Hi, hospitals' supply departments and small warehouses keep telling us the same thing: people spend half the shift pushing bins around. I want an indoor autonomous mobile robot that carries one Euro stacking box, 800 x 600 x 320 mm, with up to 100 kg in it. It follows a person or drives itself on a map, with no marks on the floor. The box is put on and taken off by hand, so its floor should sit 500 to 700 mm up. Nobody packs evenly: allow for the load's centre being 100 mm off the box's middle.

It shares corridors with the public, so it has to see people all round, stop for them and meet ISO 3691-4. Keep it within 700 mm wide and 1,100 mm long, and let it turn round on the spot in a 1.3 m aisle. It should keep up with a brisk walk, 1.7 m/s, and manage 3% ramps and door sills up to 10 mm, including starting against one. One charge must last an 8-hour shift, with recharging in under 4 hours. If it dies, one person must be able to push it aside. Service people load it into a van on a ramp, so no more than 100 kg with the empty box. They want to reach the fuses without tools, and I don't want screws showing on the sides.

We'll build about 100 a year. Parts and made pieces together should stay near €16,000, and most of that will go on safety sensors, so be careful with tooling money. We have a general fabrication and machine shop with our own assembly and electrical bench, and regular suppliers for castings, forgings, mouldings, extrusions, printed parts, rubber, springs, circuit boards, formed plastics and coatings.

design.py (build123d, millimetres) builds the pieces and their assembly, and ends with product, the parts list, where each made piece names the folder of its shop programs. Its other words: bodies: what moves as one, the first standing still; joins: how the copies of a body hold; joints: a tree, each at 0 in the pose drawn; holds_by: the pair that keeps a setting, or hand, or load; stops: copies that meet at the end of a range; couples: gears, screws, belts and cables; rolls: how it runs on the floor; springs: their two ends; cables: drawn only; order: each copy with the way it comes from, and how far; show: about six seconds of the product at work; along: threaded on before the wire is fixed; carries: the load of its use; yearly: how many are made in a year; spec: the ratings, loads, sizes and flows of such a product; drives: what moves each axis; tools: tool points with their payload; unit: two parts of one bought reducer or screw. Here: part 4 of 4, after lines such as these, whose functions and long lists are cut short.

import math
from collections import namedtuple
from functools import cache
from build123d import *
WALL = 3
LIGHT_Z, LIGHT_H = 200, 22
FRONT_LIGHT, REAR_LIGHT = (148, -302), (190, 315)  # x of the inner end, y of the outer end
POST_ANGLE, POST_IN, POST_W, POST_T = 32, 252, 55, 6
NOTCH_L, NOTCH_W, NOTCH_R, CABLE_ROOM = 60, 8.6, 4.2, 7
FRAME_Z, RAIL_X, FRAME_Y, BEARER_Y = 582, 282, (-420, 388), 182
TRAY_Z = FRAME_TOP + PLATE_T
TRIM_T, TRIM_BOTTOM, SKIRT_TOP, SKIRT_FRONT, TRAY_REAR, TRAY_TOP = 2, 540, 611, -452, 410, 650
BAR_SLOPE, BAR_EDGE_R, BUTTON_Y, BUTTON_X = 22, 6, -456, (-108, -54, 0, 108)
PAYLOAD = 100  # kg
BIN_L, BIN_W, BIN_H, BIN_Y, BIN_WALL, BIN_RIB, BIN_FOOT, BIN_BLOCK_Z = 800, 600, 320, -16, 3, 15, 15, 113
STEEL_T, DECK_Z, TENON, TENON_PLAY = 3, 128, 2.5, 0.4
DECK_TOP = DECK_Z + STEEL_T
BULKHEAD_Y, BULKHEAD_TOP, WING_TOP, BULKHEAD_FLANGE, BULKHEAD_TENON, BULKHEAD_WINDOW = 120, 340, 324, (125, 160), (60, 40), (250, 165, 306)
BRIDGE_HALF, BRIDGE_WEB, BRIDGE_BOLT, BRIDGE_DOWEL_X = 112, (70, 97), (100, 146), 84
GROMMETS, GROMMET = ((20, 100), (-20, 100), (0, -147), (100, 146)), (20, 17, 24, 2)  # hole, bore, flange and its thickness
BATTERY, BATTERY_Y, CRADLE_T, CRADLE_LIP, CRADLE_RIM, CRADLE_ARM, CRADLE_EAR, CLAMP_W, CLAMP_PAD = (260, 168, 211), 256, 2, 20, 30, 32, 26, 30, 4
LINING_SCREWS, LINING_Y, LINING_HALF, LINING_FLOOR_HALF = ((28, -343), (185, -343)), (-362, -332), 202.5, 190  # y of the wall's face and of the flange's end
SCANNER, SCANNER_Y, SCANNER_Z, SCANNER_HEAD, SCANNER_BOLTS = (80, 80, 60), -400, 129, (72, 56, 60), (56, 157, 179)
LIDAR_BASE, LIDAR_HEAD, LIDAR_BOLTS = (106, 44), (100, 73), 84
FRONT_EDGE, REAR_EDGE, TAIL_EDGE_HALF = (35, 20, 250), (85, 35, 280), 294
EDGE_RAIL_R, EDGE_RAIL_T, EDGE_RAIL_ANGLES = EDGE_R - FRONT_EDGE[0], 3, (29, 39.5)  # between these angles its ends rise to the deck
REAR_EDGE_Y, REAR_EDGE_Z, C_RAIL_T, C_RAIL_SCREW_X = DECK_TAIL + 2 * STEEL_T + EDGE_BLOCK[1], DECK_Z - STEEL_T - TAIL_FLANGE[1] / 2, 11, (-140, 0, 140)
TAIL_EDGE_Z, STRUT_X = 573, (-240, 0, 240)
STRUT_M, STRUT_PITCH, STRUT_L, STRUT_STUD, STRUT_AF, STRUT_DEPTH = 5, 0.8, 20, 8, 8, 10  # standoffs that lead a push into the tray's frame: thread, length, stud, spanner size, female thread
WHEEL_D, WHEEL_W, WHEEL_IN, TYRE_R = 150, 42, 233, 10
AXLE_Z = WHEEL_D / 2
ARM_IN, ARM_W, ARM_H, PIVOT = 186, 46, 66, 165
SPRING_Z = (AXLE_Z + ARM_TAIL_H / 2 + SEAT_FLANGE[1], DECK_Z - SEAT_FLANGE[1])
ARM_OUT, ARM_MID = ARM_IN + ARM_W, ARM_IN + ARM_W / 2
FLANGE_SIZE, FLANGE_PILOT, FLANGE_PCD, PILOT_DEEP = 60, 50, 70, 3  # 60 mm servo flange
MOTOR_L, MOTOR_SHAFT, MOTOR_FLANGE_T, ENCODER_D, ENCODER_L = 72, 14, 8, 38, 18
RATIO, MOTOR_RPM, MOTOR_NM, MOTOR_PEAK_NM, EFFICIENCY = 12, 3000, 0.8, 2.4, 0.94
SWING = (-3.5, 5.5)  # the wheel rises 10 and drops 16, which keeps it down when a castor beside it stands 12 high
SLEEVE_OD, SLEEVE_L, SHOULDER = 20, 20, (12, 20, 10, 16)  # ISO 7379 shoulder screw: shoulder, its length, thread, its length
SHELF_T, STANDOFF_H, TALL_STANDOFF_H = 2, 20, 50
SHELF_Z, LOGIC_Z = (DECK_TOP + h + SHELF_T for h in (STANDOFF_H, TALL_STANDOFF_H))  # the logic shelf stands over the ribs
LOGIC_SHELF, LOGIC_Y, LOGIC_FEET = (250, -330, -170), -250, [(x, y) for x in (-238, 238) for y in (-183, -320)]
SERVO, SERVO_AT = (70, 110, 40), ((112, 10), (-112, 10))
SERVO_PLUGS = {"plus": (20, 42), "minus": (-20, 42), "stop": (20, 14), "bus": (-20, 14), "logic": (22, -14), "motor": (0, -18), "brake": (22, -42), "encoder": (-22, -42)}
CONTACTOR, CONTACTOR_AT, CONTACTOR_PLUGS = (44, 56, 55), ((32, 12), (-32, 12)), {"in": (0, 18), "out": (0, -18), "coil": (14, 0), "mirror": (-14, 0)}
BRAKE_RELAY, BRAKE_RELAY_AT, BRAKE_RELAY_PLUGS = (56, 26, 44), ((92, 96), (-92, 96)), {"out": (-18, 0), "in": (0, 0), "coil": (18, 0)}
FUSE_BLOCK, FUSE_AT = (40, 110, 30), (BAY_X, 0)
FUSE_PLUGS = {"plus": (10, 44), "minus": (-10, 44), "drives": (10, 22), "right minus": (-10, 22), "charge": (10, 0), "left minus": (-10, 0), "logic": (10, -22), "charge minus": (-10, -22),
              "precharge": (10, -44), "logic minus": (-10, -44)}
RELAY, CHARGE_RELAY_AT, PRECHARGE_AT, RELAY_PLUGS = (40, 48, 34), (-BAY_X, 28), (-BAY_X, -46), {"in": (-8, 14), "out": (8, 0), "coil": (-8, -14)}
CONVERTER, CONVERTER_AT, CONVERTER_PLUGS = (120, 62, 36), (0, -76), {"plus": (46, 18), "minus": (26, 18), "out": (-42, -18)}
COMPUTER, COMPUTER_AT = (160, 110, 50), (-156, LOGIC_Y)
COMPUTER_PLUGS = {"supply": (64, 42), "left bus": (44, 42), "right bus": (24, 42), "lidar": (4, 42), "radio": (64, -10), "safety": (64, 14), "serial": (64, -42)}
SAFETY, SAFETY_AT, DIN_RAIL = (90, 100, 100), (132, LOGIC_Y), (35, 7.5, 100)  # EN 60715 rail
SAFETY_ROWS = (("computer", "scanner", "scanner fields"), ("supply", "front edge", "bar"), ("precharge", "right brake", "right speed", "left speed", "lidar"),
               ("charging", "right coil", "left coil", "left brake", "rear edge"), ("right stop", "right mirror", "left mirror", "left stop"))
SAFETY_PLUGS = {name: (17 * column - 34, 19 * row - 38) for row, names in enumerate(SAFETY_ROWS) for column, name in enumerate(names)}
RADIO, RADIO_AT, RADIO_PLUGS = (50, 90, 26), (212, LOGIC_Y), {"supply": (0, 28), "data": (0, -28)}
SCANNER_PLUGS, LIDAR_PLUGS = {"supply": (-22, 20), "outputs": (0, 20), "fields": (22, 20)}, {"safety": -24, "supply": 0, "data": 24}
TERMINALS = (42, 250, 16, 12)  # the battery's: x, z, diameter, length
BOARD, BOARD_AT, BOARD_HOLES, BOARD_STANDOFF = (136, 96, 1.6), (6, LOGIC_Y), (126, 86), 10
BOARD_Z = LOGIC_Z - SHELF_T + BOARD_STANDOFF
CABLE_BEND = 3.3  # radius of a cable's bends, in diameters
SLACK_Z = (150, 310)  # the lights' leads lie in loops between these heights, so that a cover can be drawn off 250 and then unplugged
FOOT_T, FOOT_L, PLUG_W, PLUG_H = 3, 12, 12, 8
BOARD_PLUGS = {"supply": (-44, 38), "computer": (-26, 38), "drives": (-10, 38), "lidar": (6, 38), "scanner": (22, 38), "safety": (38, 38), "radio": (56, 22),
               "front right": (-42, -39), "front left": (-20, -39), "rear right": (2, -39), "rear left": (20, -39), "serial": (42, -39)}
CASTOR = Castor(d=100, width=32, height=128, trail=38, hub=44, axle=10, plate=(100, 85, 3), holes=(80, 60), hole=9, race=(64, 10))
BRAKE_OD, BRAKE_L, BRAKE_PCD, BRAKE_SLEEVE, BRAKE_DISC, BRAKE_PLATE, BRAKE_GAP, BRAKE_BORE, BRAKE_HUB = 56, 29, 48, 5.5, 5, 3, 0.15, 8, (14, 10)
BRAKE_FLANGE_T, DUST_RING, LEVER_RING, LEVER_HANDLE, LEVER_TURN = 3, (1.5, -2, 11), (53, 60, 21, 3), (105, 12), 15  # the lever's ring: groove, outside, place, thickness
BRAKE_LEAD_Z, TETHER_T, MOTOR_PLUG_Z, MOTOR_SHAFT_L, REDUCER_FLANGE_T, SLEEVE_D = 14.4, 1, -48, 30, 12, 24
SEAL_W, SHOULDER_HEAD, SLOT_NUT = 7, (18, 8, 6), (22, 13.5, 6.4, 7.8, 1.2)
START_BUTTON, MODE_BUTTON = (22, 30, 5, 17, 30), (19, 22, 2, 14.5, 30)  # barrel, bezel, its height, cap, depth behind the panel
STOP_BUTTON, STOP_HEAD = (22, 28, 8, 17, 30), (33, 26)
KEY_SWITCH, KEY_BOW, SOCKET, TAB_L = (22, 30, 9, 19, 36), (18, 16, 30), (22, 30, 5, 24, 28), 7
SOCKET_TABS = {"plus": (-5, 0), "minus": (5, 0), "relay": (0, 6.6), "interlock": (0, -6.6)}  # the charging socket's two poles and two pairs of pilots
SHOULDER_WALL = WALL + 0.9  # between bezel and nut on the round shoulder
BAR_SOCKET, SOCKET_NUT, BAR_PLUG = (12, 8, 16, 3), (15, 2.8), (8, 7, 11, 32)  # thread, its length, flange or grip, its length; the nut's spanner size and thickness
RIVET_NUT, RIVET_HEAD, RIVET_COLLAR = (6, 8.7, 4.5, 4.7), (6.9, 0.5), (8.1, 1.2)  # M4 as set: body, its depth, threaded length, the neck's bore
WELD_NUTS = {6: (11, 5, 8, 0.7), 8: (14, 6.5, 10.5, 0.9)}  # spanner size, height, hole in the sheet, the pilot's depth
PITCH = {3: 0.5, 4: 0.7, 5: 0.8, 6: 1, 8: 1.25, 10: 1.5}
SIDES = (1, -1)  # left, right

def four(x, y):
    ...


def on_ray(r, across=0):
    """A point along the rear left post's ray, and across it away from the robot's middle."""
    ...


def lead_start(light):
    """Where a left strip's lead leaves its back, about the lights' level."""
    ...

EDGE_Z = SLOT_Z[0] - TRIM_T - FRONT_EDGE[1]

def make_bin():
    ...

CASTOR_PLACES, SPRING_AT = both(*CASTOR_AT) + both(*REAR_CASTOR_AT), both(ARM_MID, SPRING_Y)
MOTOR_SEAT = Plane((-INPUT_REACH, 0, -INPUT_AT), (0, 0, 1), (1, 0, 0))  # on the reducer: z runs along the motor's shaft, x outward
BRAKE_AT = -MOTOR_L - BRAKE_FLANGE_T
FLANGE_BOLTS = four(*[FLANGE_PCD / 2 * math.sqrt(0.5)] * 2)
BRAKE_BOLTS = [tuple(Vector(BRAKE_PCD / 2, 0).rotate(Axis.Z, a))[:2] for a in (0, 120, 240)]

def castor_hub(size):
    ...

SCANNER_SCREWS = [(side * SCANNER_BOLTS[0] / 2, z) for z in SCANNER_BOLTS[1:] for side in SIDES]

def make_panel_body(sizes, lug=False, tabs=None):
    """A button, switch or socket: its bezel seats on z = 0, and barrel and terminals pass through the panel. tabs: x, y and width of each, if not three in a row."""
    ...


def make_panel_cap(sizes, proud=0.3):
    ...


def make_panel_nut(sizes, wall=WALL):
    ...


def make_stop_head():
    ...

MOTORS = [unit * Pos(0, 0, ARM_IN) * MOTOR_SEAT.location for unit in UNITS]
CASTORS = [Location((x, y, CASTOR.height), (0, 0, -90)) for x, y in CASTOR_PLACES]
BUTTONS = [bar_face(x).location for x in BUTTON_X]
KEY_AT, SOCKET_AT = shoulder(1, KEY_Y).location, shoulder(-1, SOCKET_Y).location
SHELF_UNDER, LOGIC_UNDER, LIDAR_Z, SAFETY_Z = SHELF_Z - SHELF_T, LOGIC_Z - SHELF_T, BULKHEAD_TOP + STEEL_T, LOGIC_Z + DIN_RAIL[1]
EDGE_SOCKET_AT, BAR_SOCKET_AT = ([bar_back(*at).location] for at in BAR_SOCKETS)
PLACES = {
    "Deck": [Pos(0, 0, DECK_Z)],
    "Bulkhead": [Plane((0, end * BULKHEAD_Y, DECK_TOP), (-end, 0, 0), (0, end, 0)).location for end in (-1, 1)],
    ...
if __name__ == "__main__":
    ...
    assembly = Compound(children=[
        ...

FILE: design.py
        *[place * make_panel_nut(START_BUTTON) for place in PLACES["Start button nut"]],  # Start button nut
        *[place * make_panel_body(MODE_BUTTON) for place in PLACES["Mode button body"]],  # Mode button body
        *[place * make_panel_cap(MODE_BUTTON) for place in PLACES["Mode button cap"]],  # Mode button cap
        *[place * make_panel_nut(MODE_BUTTON) for place in PLACES["Mode button nut"]],  # Mode button nut
        *[place * make_panel_body(STOP_BUTTON) for place in PLACES["Stop button body"]],  # Stop button body
        *[place * make_stop_head() for place in PLACES["Stop button head"]],  # Stop button head
        *[place * make_panel_nut(STOP_BUTTON) for place in PLACES["Stop button nut"]],  # Stop button nut
        *[place * make_bin() for place in PLACES["Bin"]],  # Bin
    ])


# ---------------------------------------------------------------- the product


def made(folder, material, finish):
    return {"folder": folder, "material": material, "finish": finish}


def bought(name, material, finish, grams, **more):
    return {"bought": name, "material": material, "finish": finish, "grams": grams, **more}


def thread(d, start, end, male=False, pitch=None):
    return {"male": male, "d": d, "pitch": pitch or PITCH[d], "from": list(start), "to": list(end)}


def tapped(d, points, z0, z1):
    return [thread(d, (x, y, z0), (x, y, z1)) for x, y in points]


def panel_unit(name, parts, sizes, sold_as, finishes, grams, wall=WALL):
    """Body, cap and nut of a button, switch or socket."""
    barrel, (body, cap, nut) = sizes[0], (f"{name} {part}" for part in parts)
    return {body: bought(sold_as, "PA6", finishes[0], barrel, threads=[thread(barrel, (0, 0, 0), (0, 0, -16), True, 1)]),
            cap: bought(sold_as, "PA6", finishes[1], grams),
            nut: bought(sold_as, "brass", "nickel", barrel / 8, threads=[thread(barrel, (0, 0, -wall), (0, 0, -wall - 3), pitch=1)])}


def m8_connection(name, pins):
    """Panel socket, nut and cable plug."""
    sold_as, (d, length, _, flange) = f"panel socket M8, {pins} pins, 30 V 1 A, front mount M12 x 1, with nut", BAR_SOCKET
    return {f"{name} socket": bought(sold_as, "brass", "nickel", 10, threads=[thread(d, (0, 0, 0), (0, 0, -length), True, 1), thread(BAR_PLUG[0], (0, 0, flange), (0, 0, flange - BAR_PLUG[1] - 1), pitch=1)]),
            f"{name} socket nut": bought(sold_as, "brass", "nickel", 1.5, threads=[thread(d, (0, 0, 0), (0, 0, SOCKET_NUT[1]), pitch=1)]),
            f"{name} plug": bought(f"moulded cable plug M8, {pins} pins, straight, 30 V 1 A", "PA6", "black plastic", 7, threads=[thread(BAR_PLUG[0], (0, 0, 0), (0, 0, -BAR_PLUG[1]), True, 1)])}


def copies(*names, part=0, of=1):
    """The copies of those pieces; with part, only that share of them (0 is the left of 2)."""
    return [f"{name}-{k + 1}" for name in names for k in range(len(PLACES[name])) if k * of // len(PLACES[name]) == part]


def place_of(copy):
    name, number = copy.rsplit("-", 1)
    return PLACES[name][int(number) - 1]


def listed(vector):
    return [round(v, 4) + 0 for v in vector]


def way(copy, local):
    place = place_of(copy)
    return listed((place * Pos(*local)).position - place.position)


def put(names, source, travel):
    return [{"put": names, "from": list(source), "travel": travel}]


def fit(names, travel, sense=1):
    """Steps that bring each copy in along its own axis."""
    ways = {copy: way(copy, (0, 0, sense)) for copy in names}
    return [step for v in dict.fromkeys(map(tuple, ways.values())) for step in put([c for c in names if tuple(ways[c]) == v], v, travel)]


def group(name, first, *steps):
    return [{"group": name, "steps": [{"put": first}, *(step for more in steps for step in more)]}]


def pairs(many, few, kind):
    """Joins each copy to the one of few that it belongs to, in their order."""
    return [[copy, few[k * len(few) // len(many)], kind] for k, copy in enumerate(many)]


ABOVE, BELOW, AHEAD, BEHIND = (0, 0, 1), (0, 0, -1), (0, -1, 0), (0, 1, 0)
HANDS = ("left", "right")
CASTOR_NAMES = ("front left", "front right", "rear left", "rear right")
FRONT_TAB_NUTS, REAR_TAB_NUTS = ([nut for nut in copies("Tab nut") if end * place_of(nut).position.Y > 0] for end in (-1, 1))


def drive_steps(k):
    """One swing arm with its drive, built on the bench and lifted between its lugs. It is pinned with its nose down and the spring free; 120 N then raise the nose for the stop screw."""
    own, out, back = (lambda *names: copies(*names, part=k, of=2)), (SIDES[k], 0, 0), (-SIDES[k], 0, 0)
    bearings = list(zip(own("Bearing inner ring"), own("Bearing outer ring")))
    return [
        *group(f"{HANDS[k]} wheel", own("Rim"), put(own("Tyre"), out, 50)),  # the tyre is not slid on: it is pressed onto the rim in its mould
        *group(f"{HANDS[k]} shaft", own("Wheel shaft"), put(list(bearings[1]), back, 60), put(own("Bearing spacer"), back, 50), put(list(bearings[0]), back, 45), put(own("Shaft circlip"), back, 30),
               put(own("Reducer key"), BEHIND, 15)),
        *group(f"{HANDS[k]} drive", own("Swing arm"), fit(own("Pivot bush"), 25), fit([f"Spring seat-{k + 1}"], 15), fit([f"Seat screw-{k + 1}"], 25),
               put([f"@{HANDS[k]} shaft"], out, 75), put(own("Bore circlip"), out, 50), put(own("Shaft seal"), out, 45), put(own("Wheel key"), BEHIND, 15),  # the key goes in once the seal's lip has passed
               put(own("Reducer case", "Reducer input", "Reducer output"), back, 30), fit(own("Reducer screw"), 60),
               put(own("Motor case", "Motor rotor"), AHEAD, 40), fit(own("Motor screw"), 90),
               put(own("Brake flange", "Brake body", "Brake plate", "Brake rotor", "Brake dust ring", "Brake lever"), AHEAD, 60), put(own("Encoder case", "Encoder hub"), AHEAD, 25), fit(own("Brake screw"), 50),
               put([f"@{HANDS[k]} wheel"], out, 40), fit(own("Hub washer"), 20), fit(own("Hub screw"), 35), fit(own("Hub cap"), 10), fit(own("Wheel spring"), 20)),
        *fit([f"Spring seat-{k + 3}"], 15), *fit([f"Seat screw-{k + 3}"], 25),
        *put([f"@{HANDS[k]} drive"], BELOW, 160), *fit(own("Pivot pin"), 75), *put(own("Pin circlip"), BELOW, 40), *fit(own("Stop sleeve"), 30), *fit(own("Stop screw"), 50),
    ]


def panel_steps(name, parts, sizes, *more):
    """The body goes in from outside, with more that hangs on it; its nut comes up from under the shell."""
    steps = []
    for body, cap, nut in zip(*(copies(f"{name} {part}") for part in parts)):
        steps += put([body, cap, *more], way(body, ABOVE), 50) + [{"put": [nut], "path": [way(nut, (0, 0, 2 - sizes[4] - TAB_L)), [0, 0, -80]]}]
    return steps


def cover_steps(end, source):
    steps = []
    for k, (side, hand) in enumerate(zip(SIDES, HANDS)):
        lens, carrier, strip = copies(f"{end} lens", f"{end} light carrier", f"{end} light strip", part=k, of=2)
        steps += [*put([lens], (-side, -source[1], 0), 30), *group(f"{end.lower()} {hand} light", [carrier], put([strip], (side, source[1], 0), 30)), *put([f"@{end.lower()} {hand} light"], (-side, -source[1], 0), 30)]
    return group(f"{end.lower()} cover", [f"{end} cover-1"], steps) + put([f"@{end.lower()} cover"], source, 360)


ORDER = [
    *group("chassis", ["Deck-1"], fit(copies("Castor nut", "Bay nut", "Strap nut", "Seat nut"), 10), put(copies("Pivot lug", "Stop lug"), BELOW, 10), put(copies("Gusset", "Tail gusset"), ABOVE, 160),
           *(group(f"bulkhead {k + 1}", [f"Bulkhead-{k + 1}"], fit(copies("Bridge nut", part=k, of=2), 10)) + put([f"@bulkhead {k + 1}"], ABOVE, 160) for k in range(2)),
           put(copies("Side beam", "Castor rib", "Tail rib"), ABOVE, 220), put(copies("Cross rib", "Wheel housing"), ABOVE, 220),
           group("cradle", ["Battery cradle-1"], fit(copies("Clamp nut"), 10)), put(["@cradle"], ABOVE, 220)),
    {"put": ["@chassis"]},
    *fit(copies("Keeper dowel", "Bridge dowel"), 15), *fit(copies("Flank rivet nut"), 15), *fit(copies("Shelf standoff", "Tall standoff"), 220), *fit(copies("Standoff screw"), 20), *put(copies("Grommet"), ABOVE, 15),
    *put(copies("Edge block"), BEHIND, 20), *fit(copies("Edge screw"), 20), *drive_steps(0), *drive_steps(1),
    *(step for k in range(4) for step in put(copies("Castor plate", "Castor fork", "Castor wheel", part=k, of=4), BELOW, 130)), *fit(copies("Castor bolt"), 130),
    *put(copies("Earth strap"), BELOW, 20), *fit(copies("Strap washer"), 15), *fit(copies("Strap screw"), 25),
    *group("lining", ["Slot lining-1"], put(copies("Edge rail"), AHEAD, 20), fit(copies("Lining nut"), 10), put(copies("Front sensitive edge"), AHEAD, 20)), *put(["@lining"], BELOW, 130),
    *group("scanner", ["Scanner bracket-1"], put(copies("Safety scanner"), AHEAD, 20), fit(copies("Scanner screw"), 20)), *put(["@scanner"], ABOVE, 90), *fit(copies("Lining screw"), 20),
    *(step for k in range(4) for step in (*group(f"{CASTOR_NAMES[k]} post", [f"Post-{k + 1}"], put([f"Post cap-{k + 1}"], way(f"Post-{k + 1}", ABOVE), 20), fit(copies("Post nut", part=k, of=4), 10)),
                                          *put([f"@{CASTOR_NAMES[k]} post"], ABOVE, 230))),
    *fit(copies("Post bolt"), 25), *put(copies("Fuse block", "Charge relay", "Precharge module"), ABOVE, 220), *fit(copies("Bay screw"), 220),
    *group("power shelf", ["Power shelf-1"], fit(copies("Power shelf nut"), 10), put(copies("Servo drive", "Contactor", "Brake relay", "Converter"), ABOVE, 70), fit(copies("Power unit screw"), 70)),
    *put(["@power shelf"], ABOVE, 200),
    *group("logic shelf", ["Logic shelf-1"], fit(copies("Logic shelf nut"), 10), fit(copies("Board standoff"), 15, -1), put(copies("Computer", "Radio", "Mounting rail", "Signal board"), ABOVE, 70),
           fit(copies("Logic unit screw", "Rail screw", "Board screw"), 70), put(copies("Safety controller"), ABOVE, 20)),
    {"put": ["@logic shelf"], "path": [[0, 0, 110], [0, -280, 0]]}, *fit(copies("Shelf screw"), 200),
    {"put": ["Battery-1"], "path": [[0, 0, CRADLE_LIP + 5], [0, 270, 0]]},
    *group("battery clamp", ["Clamp bar-1"], put(copies("Clamp pad"), BELOW, 10)), *put(["@battery clamp"], ABOVE, 20), *fit(copies("Clamp screw"), 25),
    *group("roof", ["Roof bridge-1"], fit(copies("Roof rivet nut", "Lidar dowel"), 15), put(copies("Lidar"), ABOVE, 60), fit(copies("Lidar screw"), 20)),
    *put(["@roof"], ABOVE, 240), *fit(copies("Bridge screw"), 60),
    *fit(copies("Seam pad", "Flank pad"), 10),
    *group("top cover", ["Top cover-1"], panel_steps("Key switch", ("body", "lock", "nut"), KEY_SWITCH, "Key ring-1", "Spare key-1"), panel_steps("Charging socket", ("body", "cap", "nut"), SOCKET)), *put(["@top cover"], ABOVE, 310),
    *cover_steps("Front", AHEAD), *cover_steps("Rear", BEHIND), *fit(copies("Cover screw"), 20), *fit(copies("Cover cap"), 10),
    *put(copies("Rear edge rail"), BEHIND, 20), *fit(copies("Edge rail screw"), 20), *put(copies("Rear sensitive edge"), BEHIND, 20),
    *(step for k in range(2) for step in (*group(f"{HANDS[k]} panel", [f"Side panel-{k + 1}"], fit(copies("Panel magnet", "Arch seal", part=k, of=2), 10, -1), fit(copies("Panel peg", part=k, of=2), 10)),
                                          *put([f"@{HANDS[k]} panel"], (SIDES[k], 0, 0), 30))),
    *group("tray frame", ["Tray rail-1"], put(copies("Tray end", "Tray bearer"), (-1, 0, 0), 20), put(["Tray rail-2"], (-1, 0, 0), 20),
           [step for copy in copies("Slot nut") for step in put([copy], BEHIND, round(FRAME_Y[1] - place_of(copy).position.Y + 20))], fit(copies("Frame bolt"), 55)),
    *put(["@tray frame"], ABOVE, 20), *fit(copies("Tray bolt"), 50), *put(copies("Tray plate"), ABOVE, 20), *fit(copies("Plate screw"), 20),
    *group("control bar", ["Control bar-1"], panel_steps("Start button", ("body", "cap", "nut"), START_BUTTON), panel_steps("Mode button", ("body", "cap", "nut"), MODE_BUTTON), panel_steps("Stop button", ("body", "head", "nut"), STOP_BUTTON),
           fit(copies("Bar socket", "Edge socket"), 15), fit(copies("Bar socket nut", "Edge socket nut"), 10),
           group("bar floor", ["Bar floor-1"], fit(FRONT_TAB_NUTS + copies("Bar nut", "Bar foot nut", "Bar top nut"), 10)), put(["@bar floor"], BELOW, 110), fit(copies("Bar foot screw", "Bar top screw"), 15)),
    *put(["@control bar"], AHEAD, 30), *fit(copies("Bar screw"), 25), *fit(copies("Bar plug"), 15),
    *(step for name, side in zip(("Tray skirt", "Right tray skirt"), SIDES) for step in put(copies(name), (side, 0, 0), 20)), *fit(copies("Skirt screw"), 20),
    *group("tail cover", ["Tail cover-1"], fit(REAR_TAB_NUTS, 10), put(copies("Tail edge rail", "Tail sensitive edge"), BEHIND, 20), fit(copies("Edge strut"), 15)),
    *put(["@tail cover"], BEHIND, 40), *fit(copies("Tab screw"), 15), *fit(copies("Skirt cap", "Tab cap"), 10), {"put": copies("Edge plug"), "path": [way("Edge plug-1", (0, 0, 15)), [0, 0, -40]]},
    *put(copies("Bin"), ABOVE, 60),
]


def cable(d, finish, points, start="chassis", tied=0):
    """Straight runs from point to point with round bends; its first end, and so many bends as are tied, are on the body start."""
    points = [Vector(p) for p in points]
    ways = [(b - a).normalized() for a, b in zip(points, points[1:])]
    through = [(points[0], ways[0])]
    for corner, before, after in zip(points[1:], ways, ways[1:]):
        back = CABLE_BEND * d * math.tan(math.radians(before.get_angle(after) / 2))
        through += [(corner - before * back, before), (corner + after * back, after)]
    through.append((points[-1], ways[-1]))
    return {"d": d, "finish": f"{finish} rubber", "through": [[start if k <= 2 * tied else "chassis", listed(p), listed(v)] for k, (p, v) in enumerate(through)]}


def plugs(at, z, table):
    return {name: Vector(at[0] + x, at[1] + y, z + PLUG_H) for name, (x, y) in table.items()}


def over(z, *points):
    """The points at height z: a cable rises from one plug, runs level and drops into the next."""
    return [(tuple(p)[0], tuple(p)[1], z) for p in points]


def staple(d, finish, a, b, z, *via):
    return cable(d, finish, [a, *over(z, a, *via, b), b])


def panel_tab(place, sizes, across, deeper=0):
    return (place * Pos(across * sizes[0] / 4, 0, -sizes[4] - TAB_L - deeper)).position


def socket_tab(name, deeper=0):
    return (SOCKET_AT * Pos(*SOCKET_TABS[name], -SOCKET[4] - TAB_L - deeper)).position


def power_wiring(servos, contactors, fuse, precharge, charge_relay, converter):
    cables = []
    for pole, finish, side, y in (("plus", "red", 1, 92), ("minus", "black", -1, 76)):
        terminal = Vector(side * TERMINALS[0], BATTERY_Y - BATTERY[1] / 2 - TERMINALS[3], TERMINALS[1])
        cables.append(cable(7, finish, [terminal, *over(terminal.Z, (terminal.X, y), fuse[pole]), fuse[pole]]))
    cables += [staple(7, "red", fuse["drives"], contactors[0]["in"], 242), staple(7, "red", contactors[0]["out"], contactors[1]["in"], 246),
               staple(3, "red", fuse["precharge"], precharge["in"], 240, (150, -58), (-150, -58)), staple(3, "red", precharge["out"], contactors[1]["out"] + Vector(0, -4), 232, (-80, -42)),
               staple(5, "red", charge_relay["out"], fuse["charge"], 266, (-130, 66), (150, 66))]
    for k, (side, hand) in enumerate(zip(SIDES, HANDS)):
        cables += [staple(5, "red", contactors[1]["out"] + Vector(3 * side, 1), servos[k]["plus"], 258 - 20 * k), staple(5, "black", fuse[f"{hand} minus"], servos[k]["minus"], 224 + 34 * k)]
    for across, plug in zip(SIDES, (fuse["logic"], converter["plus"])):
        tab, clear = (panel_tab(KEY_AT, KEY_SWITCH, across, deeper) for deeper in (0, 30))
        cables.append(cable(3, "red", [tab, clear, *over(clear.Z, plug), plug]))
    for name, d, finish, deeper, plug in (("plus", 5, "red", 40, charge_relay["in"]), ("relay", 3, "grey", 24, charge_relay["coil"])):
        clear = socket_tab(name, deeper)
        cables.append(cable(d, finish, [socket_tab(name), clear, (plug.X, plug.Y, clear.Z - 40), plug]))
    clear, plug = socket_tab("minus", 30), fuse["charge minus"]
    cables.append(cable(5, "black", [socket_tab("minus"), clear, *over(clear.Z, (-150, -12), (150, -12), plug), plug]))
    return cables + [staple(3, "black", fuse["logic minus"], converter["minus"], 214, (140, -66))]


def aft(name, safety, *points):
    """The way from a plug in the safety controller's three rear rows: down through the front bulkhead's window, then level over points."""
    row = next(k for k, names in enumerate(SAFETY_ROWS[::-1]) if name in names)
    x, high, low = 44 + 14 * SAFETY_ROWS[-1 - row].index(name), safety[name].Z + 16 + 6 * row, BULKHEAD_WINDOW[2] - 22 + 6 * row
    return [safety[name], *over(high, safety[name], (safety[name].X, LOGIC_Y + 60)), *over(low, (x, -BULKHEAD_Y - 24), (x, 20 - BULKHEAD_Y), *points)]


def drive_wiring(k, servo, contactor, relay, safety, computer):
    """The leads of one side. Those of its motor are tied along the drive, and rise in a free bend toward the pivot, where they move least."""
    side, hand, (gx, gy) = SIDES[k], HANDS[k], GROMMETS[k]
    encoder = BRAKE_AT - BRAKE_L - ENCODER_L / 2
    leads = (("motor", 7, "orange", MOTOR_PLUG_Z, FLANGE_SIZE / 2 + PLUG_H, 24, (4.5, 0), 232), ("brake", 3, "red", BRAKE_AT - BRAKE_LEAD_Z, BRAKE_OD / 2, 17, (0, -6), 222),
             ("encoder", 4, "green", encoder + 3, ENCODER_D / 2, 12, (-2, 5), 228), ("speed", 4, "green", encoder - 3, ENCODER_D / 2, 7, (-6, 1), 0))
    cables = []
    for name, d, finish, z, reach, lane, (dx, dy), high in leads:
        start, hole = (MOTORS[k] * Pos(-reach, 0, z)).position, (gx + side * dx, gy + dy)
        if name == "speed":
            onward = aft(f"{hand} speed", safety, hole)[::-1]
        elif name == "brake":
            onward = [*over(high, hole, relay["out"]), relay["out"]]
        else:
            onward = [*over(high, hole, (side * 66, 50), servo[name]), servo[name]]
        cables.append(cable(d, finish, [start, *over(AXLE_Z, (side * lane, start.Y), (side * lane, FLANGE_SIZE / 2), hole), *onward], f"{hand} arm", tied=2))
    for name, d, plug in (("stop", 4, servo["stop"]), ("coil", 3, contactor["coil"]), ("mirror", 3, contactor["mirror"]), ("brake", 4, relay["coil"])):
        cables.append(cable(d, "grey", [*aft(f"{hand} {name}", safety, plug), plug]))
    return cables + [staple(3, "red", servo["brake"], relay["in"], 218), staple(4, "violet", computer[f"{hand} bus"], servo["bus"], 272 + 6 * k, (-70 - 30 * k, -BULKHEAD_Y))]

def wiring():
    servos, contactors = [plugs(at, SHELF_Z + SERVO[2], SERVO_PLUGS) for at in SERVO_AT], [plugs(at, SHELF_Z + CONTACTOR[2], CONTACTOR_PLUGS) for at in CONTACTOR_AT]
    fuse, converter = plugs(FUSE_AT, DECK_TOP + FUSE_BLOCK[2], FUSE_PLUGS), plugs(CONVERTER_AT, SHELF_Z + CONVERTER[2], CONVERTER_PLUGS)
    precharge, charge_relay = (plugs(at, DECK_TOP + RELAY[2], RELAY_PLUGS) for at in (PRECHARGE_AT, CHARGE_RELAY_AT))
    computer, radio = plugs(COMPUTER_AT, LOGIC_Z + COMPUTER[2], COMPUTER_PLUGS), plugs(RADIO_AT, LOGIC_Z + RADIO[2], RADIO_PLUGS)
    safety, board = plugs(SAFETY_AT, SAFETY_Z + SAFETY[2], SAFETY_PLUGS), plugs(BOARD_AT, BOARD_Z + BOARD[2], BOARD_PLUGS)
    scanner = plugs((0, SCANNER_Y), SCANNER_Z + SCANNER[2], SCANNER_PLUGS)
    cables = power_wiring(servos, contactors, fuse, precharge, charge_relay, converter)
    for k in range(2):
        cables += drive_wiring(k, servos[k], contactors[k], plugs(BRAKE_RELAY_AT[k], SHELF_Z + BRAKE_RELAY[2], BRAKE_RELAY_PLUGS), safety, computer)
    pilot = [socket_tab("interlock", deeper) for deeper in (50, 0)]
    cables += [staple(5, "black", converter["out"], board["supply"], 222), staple(4, "black", board["computer"], computer["supply"], 258), staple(3, "grey", board["serial"], computer["serial"], 256, (0, -274)),
               staple(4, "black", board["safety"], safety["supply"], 314), staple(4, "black", board["scanner"], scanner["supply"], 218, (0, -240), (-6, -320)), staple(3, "black", board["radio"], radio["supply"], 230, (74, -188), (186, -188)),
               staple(4, "black", board["drives"], servos[0]["logic"] + Vector(3, 0), 250, (0, -BULKHEAD_Y), (110, -70)), staple(4, "black", servos[0]["logic"] - Vector(3, 0), servos[1]["logic"], 250, (80, -28), (-60, -28)),
               staple(4, "yellow", scanner["outputs"], safety["scanner"], 314), staple(4, "yellow", scanner["fields"], safety["scanner fields"], 314),
               staple(4, "blue", computer["safety"], safety["computer"], 320), staple(4, "blue", computer["radio"], radio["data"], 264, (-60, -316), (186, -316)),
               cable(3, "grey", [*aft("precharge", safety, precharge["coil"]), precharge["coil"]]), cable(3, "yellow", [*aft("charging", safety, (-100, 0)), *pilot])]
    ends = {"safety": ("yellow", aft("lidar", safety)), "supply": ("black", [board["lidar"], *over(262, board["lidar"], (20, -BULKHEAD_Y))]), "data": ("blue", [computer["lidar"], *over(266, computer["lidar"], (-20, -BULKHEAD_Y))])}
    for name, y in LIDAR_PLUGS.items():
        (finish, points), end, x = ends[name], Vector(LIDAR_BASE[0] / 2 + PLUG_H, y, LIDAR_Z + LIDAR_BASE[1] / 2), BRIDGE_HALF + 12
        cables.append(cable(4, finish, [*points, (x, y, points[-1][2]), (x, y, end.Z), end]))
    for side, hand in zip(SIDES, HANDS):
        ends = [Vector(side * at.X, at.Y, LIGHT_Z) for at in map(lead_start, (FRONT_LIGHT, REAR_LIGHT))]
        front, rear = board[f"front {hand}"], board[f"rear {hand}"]
        (low, high), drop = SLACK_Z, (ends[0].X, ends[0].Y + 40)
        down, up, last = ((ends[1].X, y) for y in (190, 245, 300))
        cables += [cable(3, "white", [front, *over(high, front, (side * 70, -342), drop), *over(LIGHT_Z, drop), ends[0]]),
                   cable(3, "white", [rear, *over(244, rear, (side * 56, -BULKHEAD_Y)), *over(278, (side * 66, -60), (side * 70, BULKHEAD_Y), (side * 110, 150), (side * 150, 160), down),
                                      *over(low, down, up), *over(high, up, last), *over(LIGHT_Z, last), ends[1]])]
    front, rear, behind = Vector(0, -EDGE_RAIL_R, EDGE_Z + FRONT_EDGE[1] / 2), Vector(GROMMETS[3][0], REAR_EDGE_Y, REAR_EDGE_Z), (0, LINING_Y[0] + 14)
    cables += [cable(3, "yellow", [front, *over(front.Z, behind), *over(DECK_Z - 16, behind, GROMMETS[2]), *over(326, GROMMETS[2], safety["front edge"]), safety["front edge"]]),
               cable(3, "yellow", [*aft("rear edge", safety, GROMMETS[3]), *over(rear.Z, GROMMETS[3]), rear])]
    post, stop = -on_ray(POST_IN - CABLE_ROOM / 2), panel_tab(BUTTONS[3], STOP_BUTTON, 1)
    inside, outside = ((BAR_SOCKET_AT[0] * Pos(0, 0, z)).position for z in (-BAR_SOCKET[1], BAR_SOCKET[3] + BAR_PLUG[3]))
    cables += [cable(5, "black", [stop, *over(inside.Z, stop, (inside.X, BUTTON_Y - 6)), inside]),
               cable(5, "black", [outside, *over(outside.Z, (outside.X, post.Y), post), *over(BULKHEAD_TOP - 4, post, (-150, -200), safety["bar"]), safety["bar"]])]
    inner, outer = ((EDGE_SOCKET_AT[0] * Pos(0, 0, z)).position for z in (-BAR_SOCKET[1], BAR_SOCKET[3] + BAR_PLUG[3]))
    tail, gap = Vector(outer.X, TRAY_REAR, TAIL_EDGE_Z), (outer.X, FRAME_Y[1] + STRUT_L / 2)
    cables += [cable(3, "yellow", [tail, *over(tail.Z, gap), *over(inner.Z, gap), outer]), cable(3, "yellow", [inner, *over(inner.Z, (inner.X, inner.Y - 14), (inside.X, inner.Y - 14)), inside])]
    tabs = [panel_tab(place, sizes, 0) for place, sizes in zip(BUTTONS, (START_BUTTON, MODE_BUTTON, MODE_BUTTON, STOP_BUTTON))]
    for k, tab in enumerate(tabs[:3]):  # of the 12 cores in the bar's cable the stop button has four, the tail edge two, the other buttons and the lamp six; they are drawn from where it ends, at the stop button
        cables.append(staple(3, "black", tab, panel_tab(BUTTONS[3], STOP_BUTTON, -1), tab.Z - 24 + 5 * k))
    return cables


WHITE, BLACK, CHASSIS = "white paint", "black paint", "dark grey paint"
STEEL, SHEET, BAR, ABS = "structural steel S355", "aluminium 5052-H32", "aluminium 6061-T6", "ABS"
CASTOR_NAME = "swivel castor, top plate 100 x 85, 100 x 32 polyurethane, 150 kg"
BRAKE = "spring-applied brake 0.7 N m, 24 V, bore 8, 56 x 32, with steel flange, dust ring and latching hand release with switch"  # no more than the tyre passes to the floor
REDUCER, MOTOR = f"right-angle planetary reducer {RATIO}:1, 60 flange, hollow keyed output, 30 N m", "brushless servo motor 24 V 250 W, 3000 rpm, 0.8 N m, 60 flange, rear shaft, Hall sensors"
ENCODER = "hollow-shaft safety encoder 5 V, 1024 lines, two separate outputs, bore 8, with clamp ring and tether"
REAR_EDGE_NAME, TAIL_EDGE_NAME = (f"safety edge 35 x 85, 8.2 kOhm, 58 of travel, {2 * half} long, mitred ends, in an aluminium C rail{lead}" for half, lead in ((REAR_EDGE[2], ", plug in the lead"), (TAIL_EDGE_HALF, "")))
KEY_NAME = "key switch 22 mm, 2 positions, maintained, 32 V 10 A, with two keys on a ring"
# Locking: screws get medium thread locker, or a nylon patch where they pass through ABS.
STANDARD = {
    "ISO4762 M3x40": ["Brake screw"], "ISO4762 M5x10": ["Lining screw", "Scanner screw", "Lidar screw", "Standoff screw", "Edge screw", "Edge rail screw", "Clamp screw", "Strap screw"], "ISO4762 M5x16": ["Motor screw", "Seat screw"],
    "ISO4762 M5x50": ["Reducer screw"], "ISO4762 M6x16": ["Bridge screw"], "ISO4762 M8x16": ["Castor bolt"], "ISO4762 M8x20": ["Post bolt"],
    "ISO4762 M8x35": ["Tray bolt"], "ISO4762 M8x45": ["Frame bolt"], "ISO10642 M4x12": ["Bar screw"],
    "ISO7380 M3x6": ["Board screw"], "ISO7380 M4x8": ["Power unit screw", "Logic unit screw", "Rail screw", "Tab screw", "Bar foot screw", "Bar top screw"], "ISO7380 M4x10": ["Bay screw"], "ISO7380 M4x14": ["Cover screw"],
    "ISO7380 M5x8": ["Shelf screw"], "ISO7380 M5x12": ["Plate screw", "Skirt screw"], "ISO7380 M8x20": ["Hub screw"], "ISO7089 M5": ["Strap washer"],
    "CLINCH M4": ["Power shelf nut", "Logic shelf nut", "Bay nut", "Tab nut", "Bar nut", "Bar foot nut", "Bar top nut"], "CLINCH M5": ["Lining nut", "Clamp nut", "Strap nut", "Seat nut"], f"STANDOFF M3x{BOARD_STANDOFF}": ["Board standoff"],
    "ISO2338 4x8": ["Keeper dowel", "Bridge dowel", "Lidar dowel"], "DIN6799 12": ["Pin circlip"], "MAGNET 20x2": ["Panel magnet"], "BEARING 6004": ["Bearing inner ring", "Bearing outer ring"],
}
WHEEL_SPEED, WHEEL_TORQUE = MOTOR_RPM * 6 / RATIO, RATIO * EFFICIENCY

product = {
    "name": "Sherpa B bin carrier",
    "yearly": 100,
    "pieces": {
        "Deck": made("deck", STEEL, CHASSIS),
        "Bulkhead": made("bulkhead", STEEL, CHASSIS),
        "Side beam": made("side_beam", STEEL, CHASSIS),
        "Gusset": made("gusset", STEEL, CHASSIS),
        "Castor rib": made("castor_rib", STEEL, CHASSIS),
        "Cross rib": made("cross_rib", STEEL, CHASSIS),
        "Tail rib": made("tail_rib", STEEL, CHASSIS),
        "Tail gusset": made("tail_gusset", STEEL, CHASSIS),
        "Wheel housing": made("wheel_housing", STEEL, CHASSIS),
        "Pivot lug": made("pivot_lug", STEEL, CHASSIS),
        "Stop lug": made("stop_lug", STEEL, CHASSIS),
        "Battery cradle": made("battery_cradle", STEEL, CHASSIS),
        "Clamp bar": made("clamp_bar", STEEL, CHASSIS),
        "Clamp pad": made("clamp_pad", "foam", "black foam"),
        "Roof bridge": made("roof_bridge", SHEET, "aluminium"),
        "Swing arm": made("swing_arm", BAR, "aluminium"),
        "Wheel spring": made("wheel_spring", "spring steel", "grey steel"),
        "Spring seat": made("spring_seat", "stainless steel 303", "stainless steel"),
        "Pivot pin": made("pivot_pin", "stainless steel 303", "stainless steel"),
        "Bearing spacer": made("bearing_spacer", BAR, "aluminium"),
        "Wheel shaft": made("wheel_shaft", "steel C45", "blackened steel"),
        "Rim": made("rim", BAR, "aluminium"),
        "Tyre": made("tyre", "rubber", "black rubber"),
        "Hub washer": made("hub_washer", "stainless steel 303", "stainless steel"),
        "Stop sleeve": made("stop_sleeve", "rubber", "black rubber"),
        "Slot lining": made("slot_lining", SHEET, BLACK),
        "Edge rail": made("edge_rail", SHEET, BLACK),
        "Edge block": made("edge_block", BAR, "aluminium"),
        "Scanner bracket": made("scanner_bracket", SHEET, "aluminium"),
        "Power shelf": made("power_shelf", SHEET, "aluminium"),
        "Logic shelf": made("logic_shelf", SHEET, "aluminium"),
        "Signal board": made("signal_board", "FR4", "green"),
        "Front cover": made("front_cover", ABS, "white plastic"),
        "Top cover": made("top_cover", ABS, "white plastic"),
        "Rear cover": made("rear_cover", ABS, "white plastic"),
        "Side panel": made("side_panel", ABS, "white plastic"),
        "Panel peg": made("panel_peg", ABS, "white plastic"),
        "Arch seal": made("arch_seal", "foam", "black foam"),
        "Front lens": made("front_lens", "resin", "#7dffb8 plastic"),
        "Rear lens": made("rear_lens", "resin", "#ff4a66 plastic"),
        "Front light carrier": made("front_light_carrier", "resin", "white plastic"),
        "Rear light carrier": made("rear_light_carrier", "resin", "white plastic"),
        "Seam pad": made("seam_pad", "rubber", "black rubber"),
        "Flank pad": made("flank_pad", "rubber", "black rubber"),
        "Post": made("post", STEEL, BLACK),
        "Post cap": made("post_cap", STEEL, BLACK),
        "Tray rail": made("tray_rail", "aluminium 6063-T6", "aluminium"),
        "Tray end": made("tray_end", "aluminium 6063-T6", "aluminium"),
        "Tray bearer": made("tray_bearer", "aluminium 6063-T6", "aluminium"),
        "Tray plate": made("tray_plate", SHEET, WHITE),
        "Tray skirt": made("tray_skirt", SHEET, WHITE),
        "Right tray skirt": made("right_tray_skirt", SHEET, WHITE),
        "Tail cover": made("tail_cover", SHEET, WHITE),
        "Bar floor": made("bar_floor", SHEET, WHITE),
        "Control bar": made("control_bar", ABS, "white plastic"),
        "Bin": bought("Euro stacking box 800 x 600 x 320, with hand holes", "PP", "#0a64e6 plastic", 5800, prop=True),
        "Motor case": bought(MOTOR, "aluminium", "black paint", 850, threads=tapped(3, BRAKE_BOLTS, -MOTOR_L, 8 - MOTOR_L)),
        "Motor rotor": bought(MOTOR, "steel", "bright steel", 270),
        "Reducer case": bought(REDUCER, "aluminium", "black paint", 1000,
                               threads=tapped(5, FLANGE_BOLTS, 0, -REDUCER_FLANGE_T) + [thread(5, *(MOTOR_SEAT.from_local_coords((x, y, z)) for z in (0, REDUCER_FLANGE_T))) for x, y in FLANGE_BOLTS]),
        "Reducer input": bought(REDUCER, "steel", "bright steel", 250),
        "Reducer output": bought(REDUCER, "steel", "bright steel", 650),
        "Brake flange": bought(BRAKE, "steel", "bright steel", 53),
        "Brake body": bought(BRAKE, "mild steel", "zinc steel", 254),
        "Brake plate": bought(BRAKE, "mild steel", "grey steel", 51),
        "Brake rotor": bought(BRAKE, "steel", "black", 25),
        "Brake dust ring": bought(BRAKE, "rubber", "black rubber", 4),
        "Brake lever": bought(BRAKE, "mild steel", "red paint", 35),
        "Encoder case": bought(ENCODER, "aluminium", "black paint", 70),
        "Encoder hub": bought(ENCODER, "brass", "brass", 15),
        "Pivot bush": bought("flanged plain bush 16 x 18 x 17, flange 24, plastic", "PA6", "dark grey plastic", 1.6),
        "Shaft circlip": bought("shaft circlip DIN 471 20 x 1.2, groove 19 x 1.3", "spring steel", "blackened steel", 1.3),
        "Bore circlip": bought("bore circlip DIN 472 42 x 1.75, groove 44.5 x 1.85", "spring steel", "blackened steel", 5.4),
        "Shaft seal": bought("rotary shaft seal 25 x 42 x 7, type A, nbr", "rubber", "black rubber", 13),
        "Reducer key": bought("parallel key DIN6885 A 5 x 5 x 16, steel C45", "steel C45", "bright steel", 2.9),
        "Wheel key": bought("parallel key DIN6885 A 6 x 6 x 25, steel C45", "steel C45", "bright steel", 6.7),
        "Stop screw": bought("shoulder screw 12 x 20, M10, ISO 7379, 12.9", "alloy steel", "blackened steel", 40, threads=[thread(10, (0, 0, -3), (0, 0, -SHOULDER[3]), True)]),
        "Castor plate": bought(CASTOR_NAME, "zinc steel", "zinc steel", 295),
        "Castor fork": bought(CASTOR_NAME, "zinc steel", "zinc steel", 304),
        "Castor wheel": bought(CASTOR_NAME, "rubber", "grey", 198),
        **{name: bought(f"hexagon weld nut DIN 929 M{d}, plain steel", "mild steel", CHASSIS, grams, threads=tapped(d, [(0, 0)], WELD_NUTS[d][1], -WELD_NUTS[d][3]))
           for name, d, grams in (("Castor nut", 8, 6), ("Post nut", 8, 6), ("Bridge nut", 6, 3))},
        "Grommet": bought("nylon snap bushing for a 20 mm hole, bore 17, 3 mm panel", "PA6", "black plastic", 1.1),
        "Earth strap": bought("antistatic trailing strap 20 x 2, conductive rubber", "rubber", "black rubber", 8),
        "Slot nut": bought("T-slot nut for profile, slot 8, M5, drop-in with ball, steel", "mild steel", "zinc steel", 14.3, threads=tapped(5, [(0, 0)], SLOT_NUT[4], -SLOT_NUT[2])),
        **{name: bought(f"hexagon standoff M5 x {h}, female-female, 8 across flats, brass", "brass", "brass", grams, threads=[thread(5, (0, 0, 0), (0, 0, STANDOFF_H / 2)), thread(5, (0, 0, h), (0, 0, h - STANDOFF_H / 2))])
           for name, h, grams in (("Shelf standoff", STANDOFF_H, 6.8), ("Tall standoff", TALL_STANDOFF_H, 20))},
        **dict.fromkeys(("Flank rivet nut", "Roof rivet nut"), bought("blind rivet nut M4, reduced head, sheet 0.5-3, steel", "zinc steel", "zinc steel", 1.1, set=True,
                                                                      threads=tapped(4, [(0, 0)], RIVET_NUT[2] - RIVET_NUT[1], -RIVET_NUT[1]))),
        **m8_connection("Bar", 12),
        **m8_connection("Edge", 3),
        "Edge strut": bought("male-female hexagon standoff M5 x 20 + 8, 8 across flats, brass", "brass", "brass", 9.15,
                             threads=[thread(STRUT_M, (0, 0, -1.5 * STRUT_PITCH), (0, 0, -STRUT_STUD), True), thread(STRUT_M, (0, 0, STRUT_L), (0, 0, STRUT_L - STRUT_DEPTH))]),
        "Battery": bought("lithium iron phosphate battery pack 25.6 V 60 Ah, 100 A, with protection circuit, thermistor and plug-in terminals", "ABS", "black plastic", 12500),
        "Fuse block": bought("fuse block 32 V with minus bar: 50 A slow for the drives, 5 A precharge, 10 A logic, 25 A charging", "PA6", "black plastic", 180),
        "Precharge module": bought("precharge module 32 V: relay with coil 24 V, resistor 10 Ohm 25 W", "aluminium", "aluminium", 90),
        "Charge relay": bought("DC relay 32 V 40 A, coil 24 V with diode", "PA6", "black plastic", 70),
        "Contactor": bought("DC contactor 48 V 100 A, coil 24 V with diode, mirror contact", "PA6", "light grey plastic", 260),
        "Brake relay": bought("safety relay 24 V 1 W, two channels, force-guided contacts 24 V 3 A, with feedback contact", "PC", "yellow plastic", 80),
        "Servo drive": bought("servo drive 20 to 50 V, 15 A, 45 A peak, CAN, separate 24 V logic supply, safe torque off, brake output", "aluminium", "blue paint", 380),
        "Converter": bought("DC converter 18 to 36 V in, 24 V 6.3 A out", "aluminium", "aluminium", 360),
        "Computer": bought("fanless computer 24 V 35 W, Ethernet, CAN, serial port", "aluminium", "dark grey paint", 950),
        "Radio": bought("Wi-Fi client 24 V 4 W, built-in antennas", "ABS", "light grey plastic", 120),
        "Safety controller": bought("safety controller 24 V 7 W, PL d, with speed monitoring of two axes, for a 35 mm rail", "PC", "yellow plastic", 500),
        "Mounting rail": bought("mounting rail EN 60715, 35 x 7.5, 100 long", "zinc steel", "zinc steel", 35),
        "Safety scanner": bought("safety laser scanner 24 V 4 W, 275 degrees, two outputs, switched fields to 3 m", "aluminium", "black plastic", 550,
                                 threads=[thread(5, (x, SCANNER[1] / 2, z - SCANNER_Z), (x, SCANNER[1] / 2 - 10, z - SCANNER_Z)) for x, z in SCANNER_SCREWS]),
        "Lidar": bought("safety lidar 24 V 10 W, 360 degrees, PL d, two outputs, switched fields to 4 m, Ethernet for navigation", "aluminium", "black plastic", 800, threads=tapped(5, four(LIDAR_BOLTS / 2, LIDAR_BOLTS / 2), 0, 10)),
        "Front sensitive edge": bought("safety edge 20 x 35, 8.2 kOhm, 22 of travel, self-adhesive, 530 long", "rubber", "black rubber", 200),
        "Rear sensitive edge": bought(REAR_EDGE_NAME, "rubber", "black rubber", 490),
        "Rear edge rail": bought(REAR_EDGE_NAME, "aluminium", "aluminium", 180),
        **{name: bought(f"push-in cover cap for button head M{d}", "PA6", finish, grams)
           for name, d, finish, grams in (("Cover cap", 4, "white plastic", 0.12), ("Tab cap", 4, "white plastic", 0.12), ("Skirt cap", 5, "white plastic", 0.18), ("Hub cap", 8, "black plastic", 0.42))},
        "Tail sensitive edge": bought(TAIL_EDGE_NAME, "rubber", "black rubber", 480),
        "Tail edge rail": bought(TAIL_EDGE_NAME, "aluminium", "aluminium", 190, threads=tapped(5, [(x, 0) for x in STRUT_X], 0, C_RAIL_T - 2)),
        "Front light strip": bought("RGB LED strip 24 V 3 W, 10 wide, self-adhesive, 200 long, with plug", "PET", "white plastic", 8),
        "Rear light strip": bought("red LED strip 24 V 2 W, 10 wide, self-adhesive, 115 long, with plug", "PET", "white plastic", 5),
        **panel_unit("Start button", ("body", "cap", "nut"), START_BUTTON, "lit push button 22 mm, 30 mm bezel, momentary, 1 NO, lamp 24 V", ("black plastic", "#1f6b3c plastic"), 0.6),
        **panel_unit("Mode button", ("body", "cap", "nut"), MODE_BUTTON, "push button 19 mm, 22 mm bezel, momentary, 1 NO", ("stainless steel", "dark grey plastic"), 0.5),
        **panel_unit("Stop button", ("body", "head", "nut"), STOP_BUTTON, "emergency stop button 22 mm, 33 mm head, pull release, 2 NC", ("yellow plastic", "#e8261c plastic"), 10),
        **panel_unit("Key switch", ("body", "lock", "nut"), KEY_SWITCH, KEY_NAME, ("black plastic", "chrome"), 12, SHOULDER_WALL),
        "Key ring": bought(KEY_NAME, "spring steel", "nickel", 0.6),
        "Spare key": bought(KEY_NAME, "brass", "nickel", 7),
        **panel_unit("Charging socket", ("body", "cap", "nut"), SOCKET, "charging socket 22 mm, 2 poles 32 V 25 A on 6.3 tabs and two pairs of pilot contacts on 2.8 tabs, with cap", ("black plastic", "black plastic"), 2, SHOULDER_WALL),
        **{name: {"bought": sold_as, **({"finish": "stainless steel"} if sold_as.startswith("ISO7380") else {})} for sold_as, names in STANDARD.items() for name in names},
    },
    "bodies": {
        "chassis": ["Deck-1"],
        **{f"{hand} arm": copies("Swing arm", "Pivot bush", "Bearing outer ring", "Bore circlip", "Shaft seal", "Reducer case", "Reducer screw", "Motor case", "Motor screw", "Brake flange", "Brake body", "Brake plate",
                                 "Brake dust ring", "Brake screw", "Encoder case", "Stop screw", "Stop sleeve", part=k, of=2) + [f"Spring seat-{k + 1}", f"Seat screw-{k + 1}"]
           for k, hand in enumerate(HANDS)},
        **{f"{hand} wheel": copies("Wheel shaft", "Bearing inner ring", "Bearing spacer", "Shaft circlip", "Reducer key", "Wheel key", "Reducer output", "Rim", "Tyre", "Hub washer", "Hub screw", "Hub cap", part=k, of=2)
           for k, hand in enumerate(HANDS)},
        **{f"{hand} release": [f"Brake lever-{k + 1}"] for k, hand in enumerate(HANDS)},
        **{f"{hand} rotor": copies("Motor rotor", "Reducer input", "Brake rotor", "Encoder hub", part=k, of=2) for k, hand in enumerate(HANDS)},
        **{f"{name} {part}": [copy] for part in ("fork", "wheel") for name, copy in zip(CASTOR_NAMES, copies(f"Castor {part}"))},
    },
    "joins": [
        # MIG fillet welds; tenons in the deck's slots locate the upright pieces, a jig the cradle, the wheel housings, the posts' caps and the edge rail. The weld nuts are projection welded.
        *pairs(copies("Bulkhead", "Side beam", "Gusset", "Castor rib", "Cross rib", "Tail rib", "Tail gusset", "Wheel housing", "Pivot lug", "Stop lug", "Battery cradle", "Castor nut"), ["Deck-1"], "weld"),
        *[[beam, bulkhead, "weld"] for beam in copies("Side beam") for bulkhead in copies("Bulkhead")],
        *pairs(copies("Gusset"), copies("Side beam"), "weld"),
        *[[rib, other, "weld"] for rib in copies("Castor rib") for other in ("Bulkhead-1", "Cross rib-1")],
        *pairs(copies("Tail rib"), ["Bulkhead-2"], "weld"),
        *pairs(copies("Tail gusset"), copies("Tail rib"), "weld"),
        *pairs(copies("Bridge nut"), copies("Bulkhead"), "weld"),
        *pairs(copies("Post cap"), copies("Post"), "weld"),
        *pairs(copies("Post nut"), copies("Post"), "weld"),
        ["Edge rail-1", "Slot lining-1", "weld"],
        *pairs(copies("Pivot bush"), copies("Swing arm"), "press"),
        *pairs(copies("Keeper dowel"), copies("Pivot lug")[1::2], "press"),
        *pairs(copies("Bridge dowel"), copies("Bulkhead"), "press"),
        *pairs(copies("Lidar dowel"), ["Roof bridge-1"], "press"),
        *pairs(copies("Shaft seal"), copies("Swing arm"), "press"),
        *pairs(copies("Bearing inner ring"), copies("Wheel shaft"), "press"),
        *pairs(copies("Tyre"), copies("Rim"), "overmould"),
        *pairs(copies("Encoder hub"), copies("Motor rotor"), "clamp"),
        *pairs(copies("Hub cap", "Skirt cap", "Tab cap"), copies("Hub screw", "Skirt screw", "Tab screw"), "press"),
        *pairs(copies("Cover cap"), [screw for screw in copies("Cover screw") if place_of(screw).position.Z < BULKHEAD_TOP], "press"),
        *pairs(copies("Lining nut"), ["Slot lining-1"], "press"),
        *pairs(copies("Bay nut", "Strap nut", "Seat nut"), ["Deck-1"], "press"),
        *pairs(copies("Clamp nut"), ["Battery cradle-1"], "press"),
        *pairs(copies("Power shelf nut"), ["Power shelf-1"], "press"),
        *pairs(copies("Logic shelf nut", "Board standoff"), ["Logic shelf-1"], "press"),
        *pairs(REAR_TAB_NUTS, ["Tail cover-1"], "press"),
        *pairs(FRONT_TAB_NUTS + copies("Bar nut", "Bar foot nut", "Bar top nut"), ["Bar floor-1"], "press"),
        *pairs(copies("Flank rivet nut"), ["Deck-1"], "stake"),
        *pairs(copies("Roof rivet nut"), ["Roof bridge-1"], "stake"),
        *pairs(copies("Bore circlip"), copies("Swing arm"), "snap"),
        *pairs(copies("Shaft circlip"), copies("Wheel shaft"), "snap"),
        *pairs(copies("Pin circlip"), copies("Pivot pin"), "snap"),
        *pairs(copies("Grommet"), ["Deck-1"], "snap"),
        ["Safety controller-1", "Mounting rail-1", "snap"],
        ["Front sensitive edge-1", "Edge rail-1", "glue"],
        ["Clamp pad-1", "Clamp bar-1", "glue"],
        *[[pad, "Roof bridge-1" if place_of(pad).position.Z > BULKHEAD_TOP else "Deck-1", "glue"] for pad in copies("Seam pad", "Flank pad")],
        *[join for end in ("Front", "Rear") for piece, base in (("lens", "cover"), ("light carrier", "lens"), ("light strip", "light carrier")) for join in pairs(copies(f"{end} {piece}"), copies(f"{end} {base}"), "glue")],
        *pairs(copies("Panel peg"), copies("Side panel"), "glue"),
        *pairs(copies("Arch seal"), copies("Side panel"), "glue"),
        *pairs(copies("Panel magnet"), copies("Side panel"), "glue"),
        *pairs(copies("Panel magnet"), ["Deck-1"], "magnet"),
        *pairs(["Key switch lock-1", "Spare key-1"], ["Key ring-1"], "linked"),
        ["Bin-1", "Tray plate-1", "rests"],
    ],
    "joints": [
        *[joint for k, (side, hand) in enumerate(zip(SIDES, HANDS)) for joint in (
            {"name": f"{hand} swing", "type": "hinge", "on": "chassis", "moves": f"{hand} arm", "at": [side * ARM_MID, PIVOT, AXLE_Z], "axis": [1, 0, 0], "range": list(SWING), "holds_by": "load"},
            {"name": f"{hand} wheel", "type": "hinge", "on": f"{hand} arm", "moves": f"{hand} wheel", "at": [side * (WHEEL_IN + WHEEL_W / 2), 0, AXLE_Z], "axis": [1, 0, 0]},
            {"name": f"{hand} rotor", "type": "hinge", "on": f"{hand} arm", "moves": f"{hand} rotor", "at": listed(MOTORS[k].position), "axis": [0, 1, 0]},
            {"name": f"{hand} release", "type": "hinge", "on": f"{hand} arm", "moves": f"{hand} release", "at": listed((PLACES["Brake lever"][k] * Pos(0, 0, LEVER_RING[2])).position), "axis": [0, side, 0],
             "range": [0, LEVER_TURN], "holds_by": [f"Brake lever-{k + 1}", f"Brake body-{k + 1}"]})],
        *[joint for name, castor in zip(CASTOR_NAMES, CASTORS) for joint in (
            {"name": f"{name} swivel", "type": "hinge", "on": "chassis", "moves": f"{name} fork", "at": listed(castor.position), "axis": [0, 0, 1]},
            {"name": f"{name} castor", "type": "hinge", "on": f"{name} fork", "moves": f"{name} wheel", "at": listed((castor * castor_hub(CASTOR)).position), "axis": [1, 0, 0]})],
    ],
    "stops": [{"joint": f"{hand} swing", "at": end, "between": [f"Stop sleeve-{k + 1}", f"Stop lug-{k + 1}"]} for k, hand in enumerate(HANDS) for end in SWING],
    "springs": [{"copy": f"Wheel spring-{k + 1}", "from": [f"{hand} arm", [*at, SPRING_Z[0]]], "to": ["chassis", [*at, SPRING_Z[1]]]} for k, (hand, at) in enumerate(zip(HANDS, SPRING_AT))],
    # The right drive is the left one turned over, so the two motors turn opposite ways on a straight run.
    "couples": [{"follows": f"{hand} rotor", "drive": f"{hand} wheel", "ratio": SIDES[k] * RATIO, "between": [f"Reducer input-{k + 1}", f"Reducer output-{k + 1}"], "unit": True} for k, hand in enumerate(HANDS)],
    "drives": [{"joint": f"{hand} wheel", "by": [f"Motor case-{k + 1}", f"Motor rotor-{k + 1}"], "rated": round(MOTOR_NM * WHEEL_TORQUE), "peak": round(MOTOR_PEAK_NM * WHEEL_TORQUE), "speed": WHEEL_SPEED, "brake": True}
               for k, hand in enumerate(HANDS)],
    "rolls": {"along": [0, -1, 0], "wheels": [*([f"{hand} wheel", f"Tyre-{k + 1}"] for k, hand in enumerate(HANDS)), *([f"{name} castor", copy] for name, copy in zip(CASTOR_NAMES, copies("Castor wheel")))]},
    "tools": [{"on": "Tray plate-1", "at": [0, BIN_Y, TRAY_Z], "payload_kg": PAYLOAD}],  # with its centre within 100 of the bin's; in work the drives ramp at 0.8 m/s2 (0.5 on slopes, to 3%), in a safety stop at 1.2
    "carries": [{"on": ["Tray plate-1"], "newtons": 10 * PAYLOAD}],
    # Drive rail: battery, 25.6 V, 26 A running and 78 A for 3 s -> 50 A slow fuse -> two contactors in series (10 mm2, red) -> a servo drive each side (6 mm2); the minus bar leads back.
    #   Before the contactors close, the precharge module (5 A fuse, 10 Ohm, 2.6 A at most) fills the drives' capacitors for 0.3 s; each contactor's mirror contact is read back first.
    #   Each servo drive feeds its motor (orange, 13 A, 39 A peak) and, through a brake relay, its brake (red, 24 V 0.4 A, from its logic supply), and reads its Hall sensors (in the orange lead) and encoder (green); the computer commands it by CAN (violet).
    # Logic rail: battery -> 10 A fuse -> key switch -> converter, 24 V 6.3 A -> signal board (black), which feeds computer (1.5 A), safety controller (1.5 A with all coils), both drives' logic, encoders and brakes (1.2 A),
    #   lidar (0.4 A), safety scanner (0.2 A) and radio (0.2 A), and switches the four light strips (white, 0.4 A in all) as the computer tells it by the serial lead. So CAN and odometry live through every stop.
    # Charging, 28.4 V 20 A for 3 h: socket's plus -> charge relay -> 25 A fuse -> battery (6 mm2, red), and minus bar -> socket's minus (6 mm2, black). 28.4 V leaves the pack room for what braking feeds back.
    #   The charger closes the relay by one pair of pilot contacts (grey), so the socket is dead without it; its plug bridges the other pair (yellow), and the safety controller then keeps the contactors open.
    # Stop circuit (yellow and grey): stop button (two channels) and tail edge (both in the bar's cable), the two low edges, scanner, lidar and the release levers' switches (by the brake and relay leads) -> safety controller.
    #   Its outputs work the contactors, the drives' safe torque off and both brake relays. A relay breaks both leads of its brake's coil and is read back, so the brake closes whatever its servo drive or the bus does.
    #   A field that is entered ramps the drives down at 1.2 m/s2, watched by the encoders; at rest, or as soon as a wheel lags the ramp, torque goes off and the relays drop. The contactors stay in.
    #   Stop button, edges, overspeed or a fault drop relays and contactors at once; the brakes alone give 224 N, 1.2 m/s2 laden. At each start the drives try the brakes.
    #   Each encoder's second output (green) gives speed and direction, by which the controller picks the fields of the scanner (ahead, at the floor) and of the lidar (all round, under the tray).
    #   At 1.96 m/s they reach 2.8 m beyond the bar: 0.49 in 0.25 s of response, 1.61 of braking (2.13 down a slope of 3%) and 0.1 for the sensors' error. Backward, and at the tray's corners in a turn, it allows 0.3 m/s.
    #   No field is ever muted. Those for docking, at 0.15 m/s, still end 150 beyond bar and tail, so a leg, pallet or wall stops it before they touch; the drives then push with 130 N at most, and a stall stops them.
    # Ethernet (blue): lidar, safety controller and radio to the computer.
    # A lead to a motor, brake, sensor, light or the board is one cable with all its cores. Key switch and socket have push-on tabs, and the bar's cable a plug, so top cover and tray come off without tools for the wiring.
    "cables": wiring(),
    "order": ORDER,
    "show": [
        {"light": True, "seconds": 0.5},
        {"move": {"roll": 720}, "seconds": 1.8},
        {"move": {f"{name} swivel": 180 for name in CASTOR_NAMES}, "seconds": 0.8},
        {"move": {"roll": 0}, "seconds": 2.5, "steady": True},
        {"move": {f"{name} swivel": 0 for name in CASTOR_NAMES}, "seconds": 0.8},
    ],
    # The hours: 123 W throughout, and for two thirds of the time 21 W for the brakes and 49 W to drive laden at 1 m/s, make 170 W; 90% of 1536 Wh lasts 8.1 h.
    "spec": {"grams": 76200, "volts": 25.6, "watts": 810, "run_hours": 8},
}
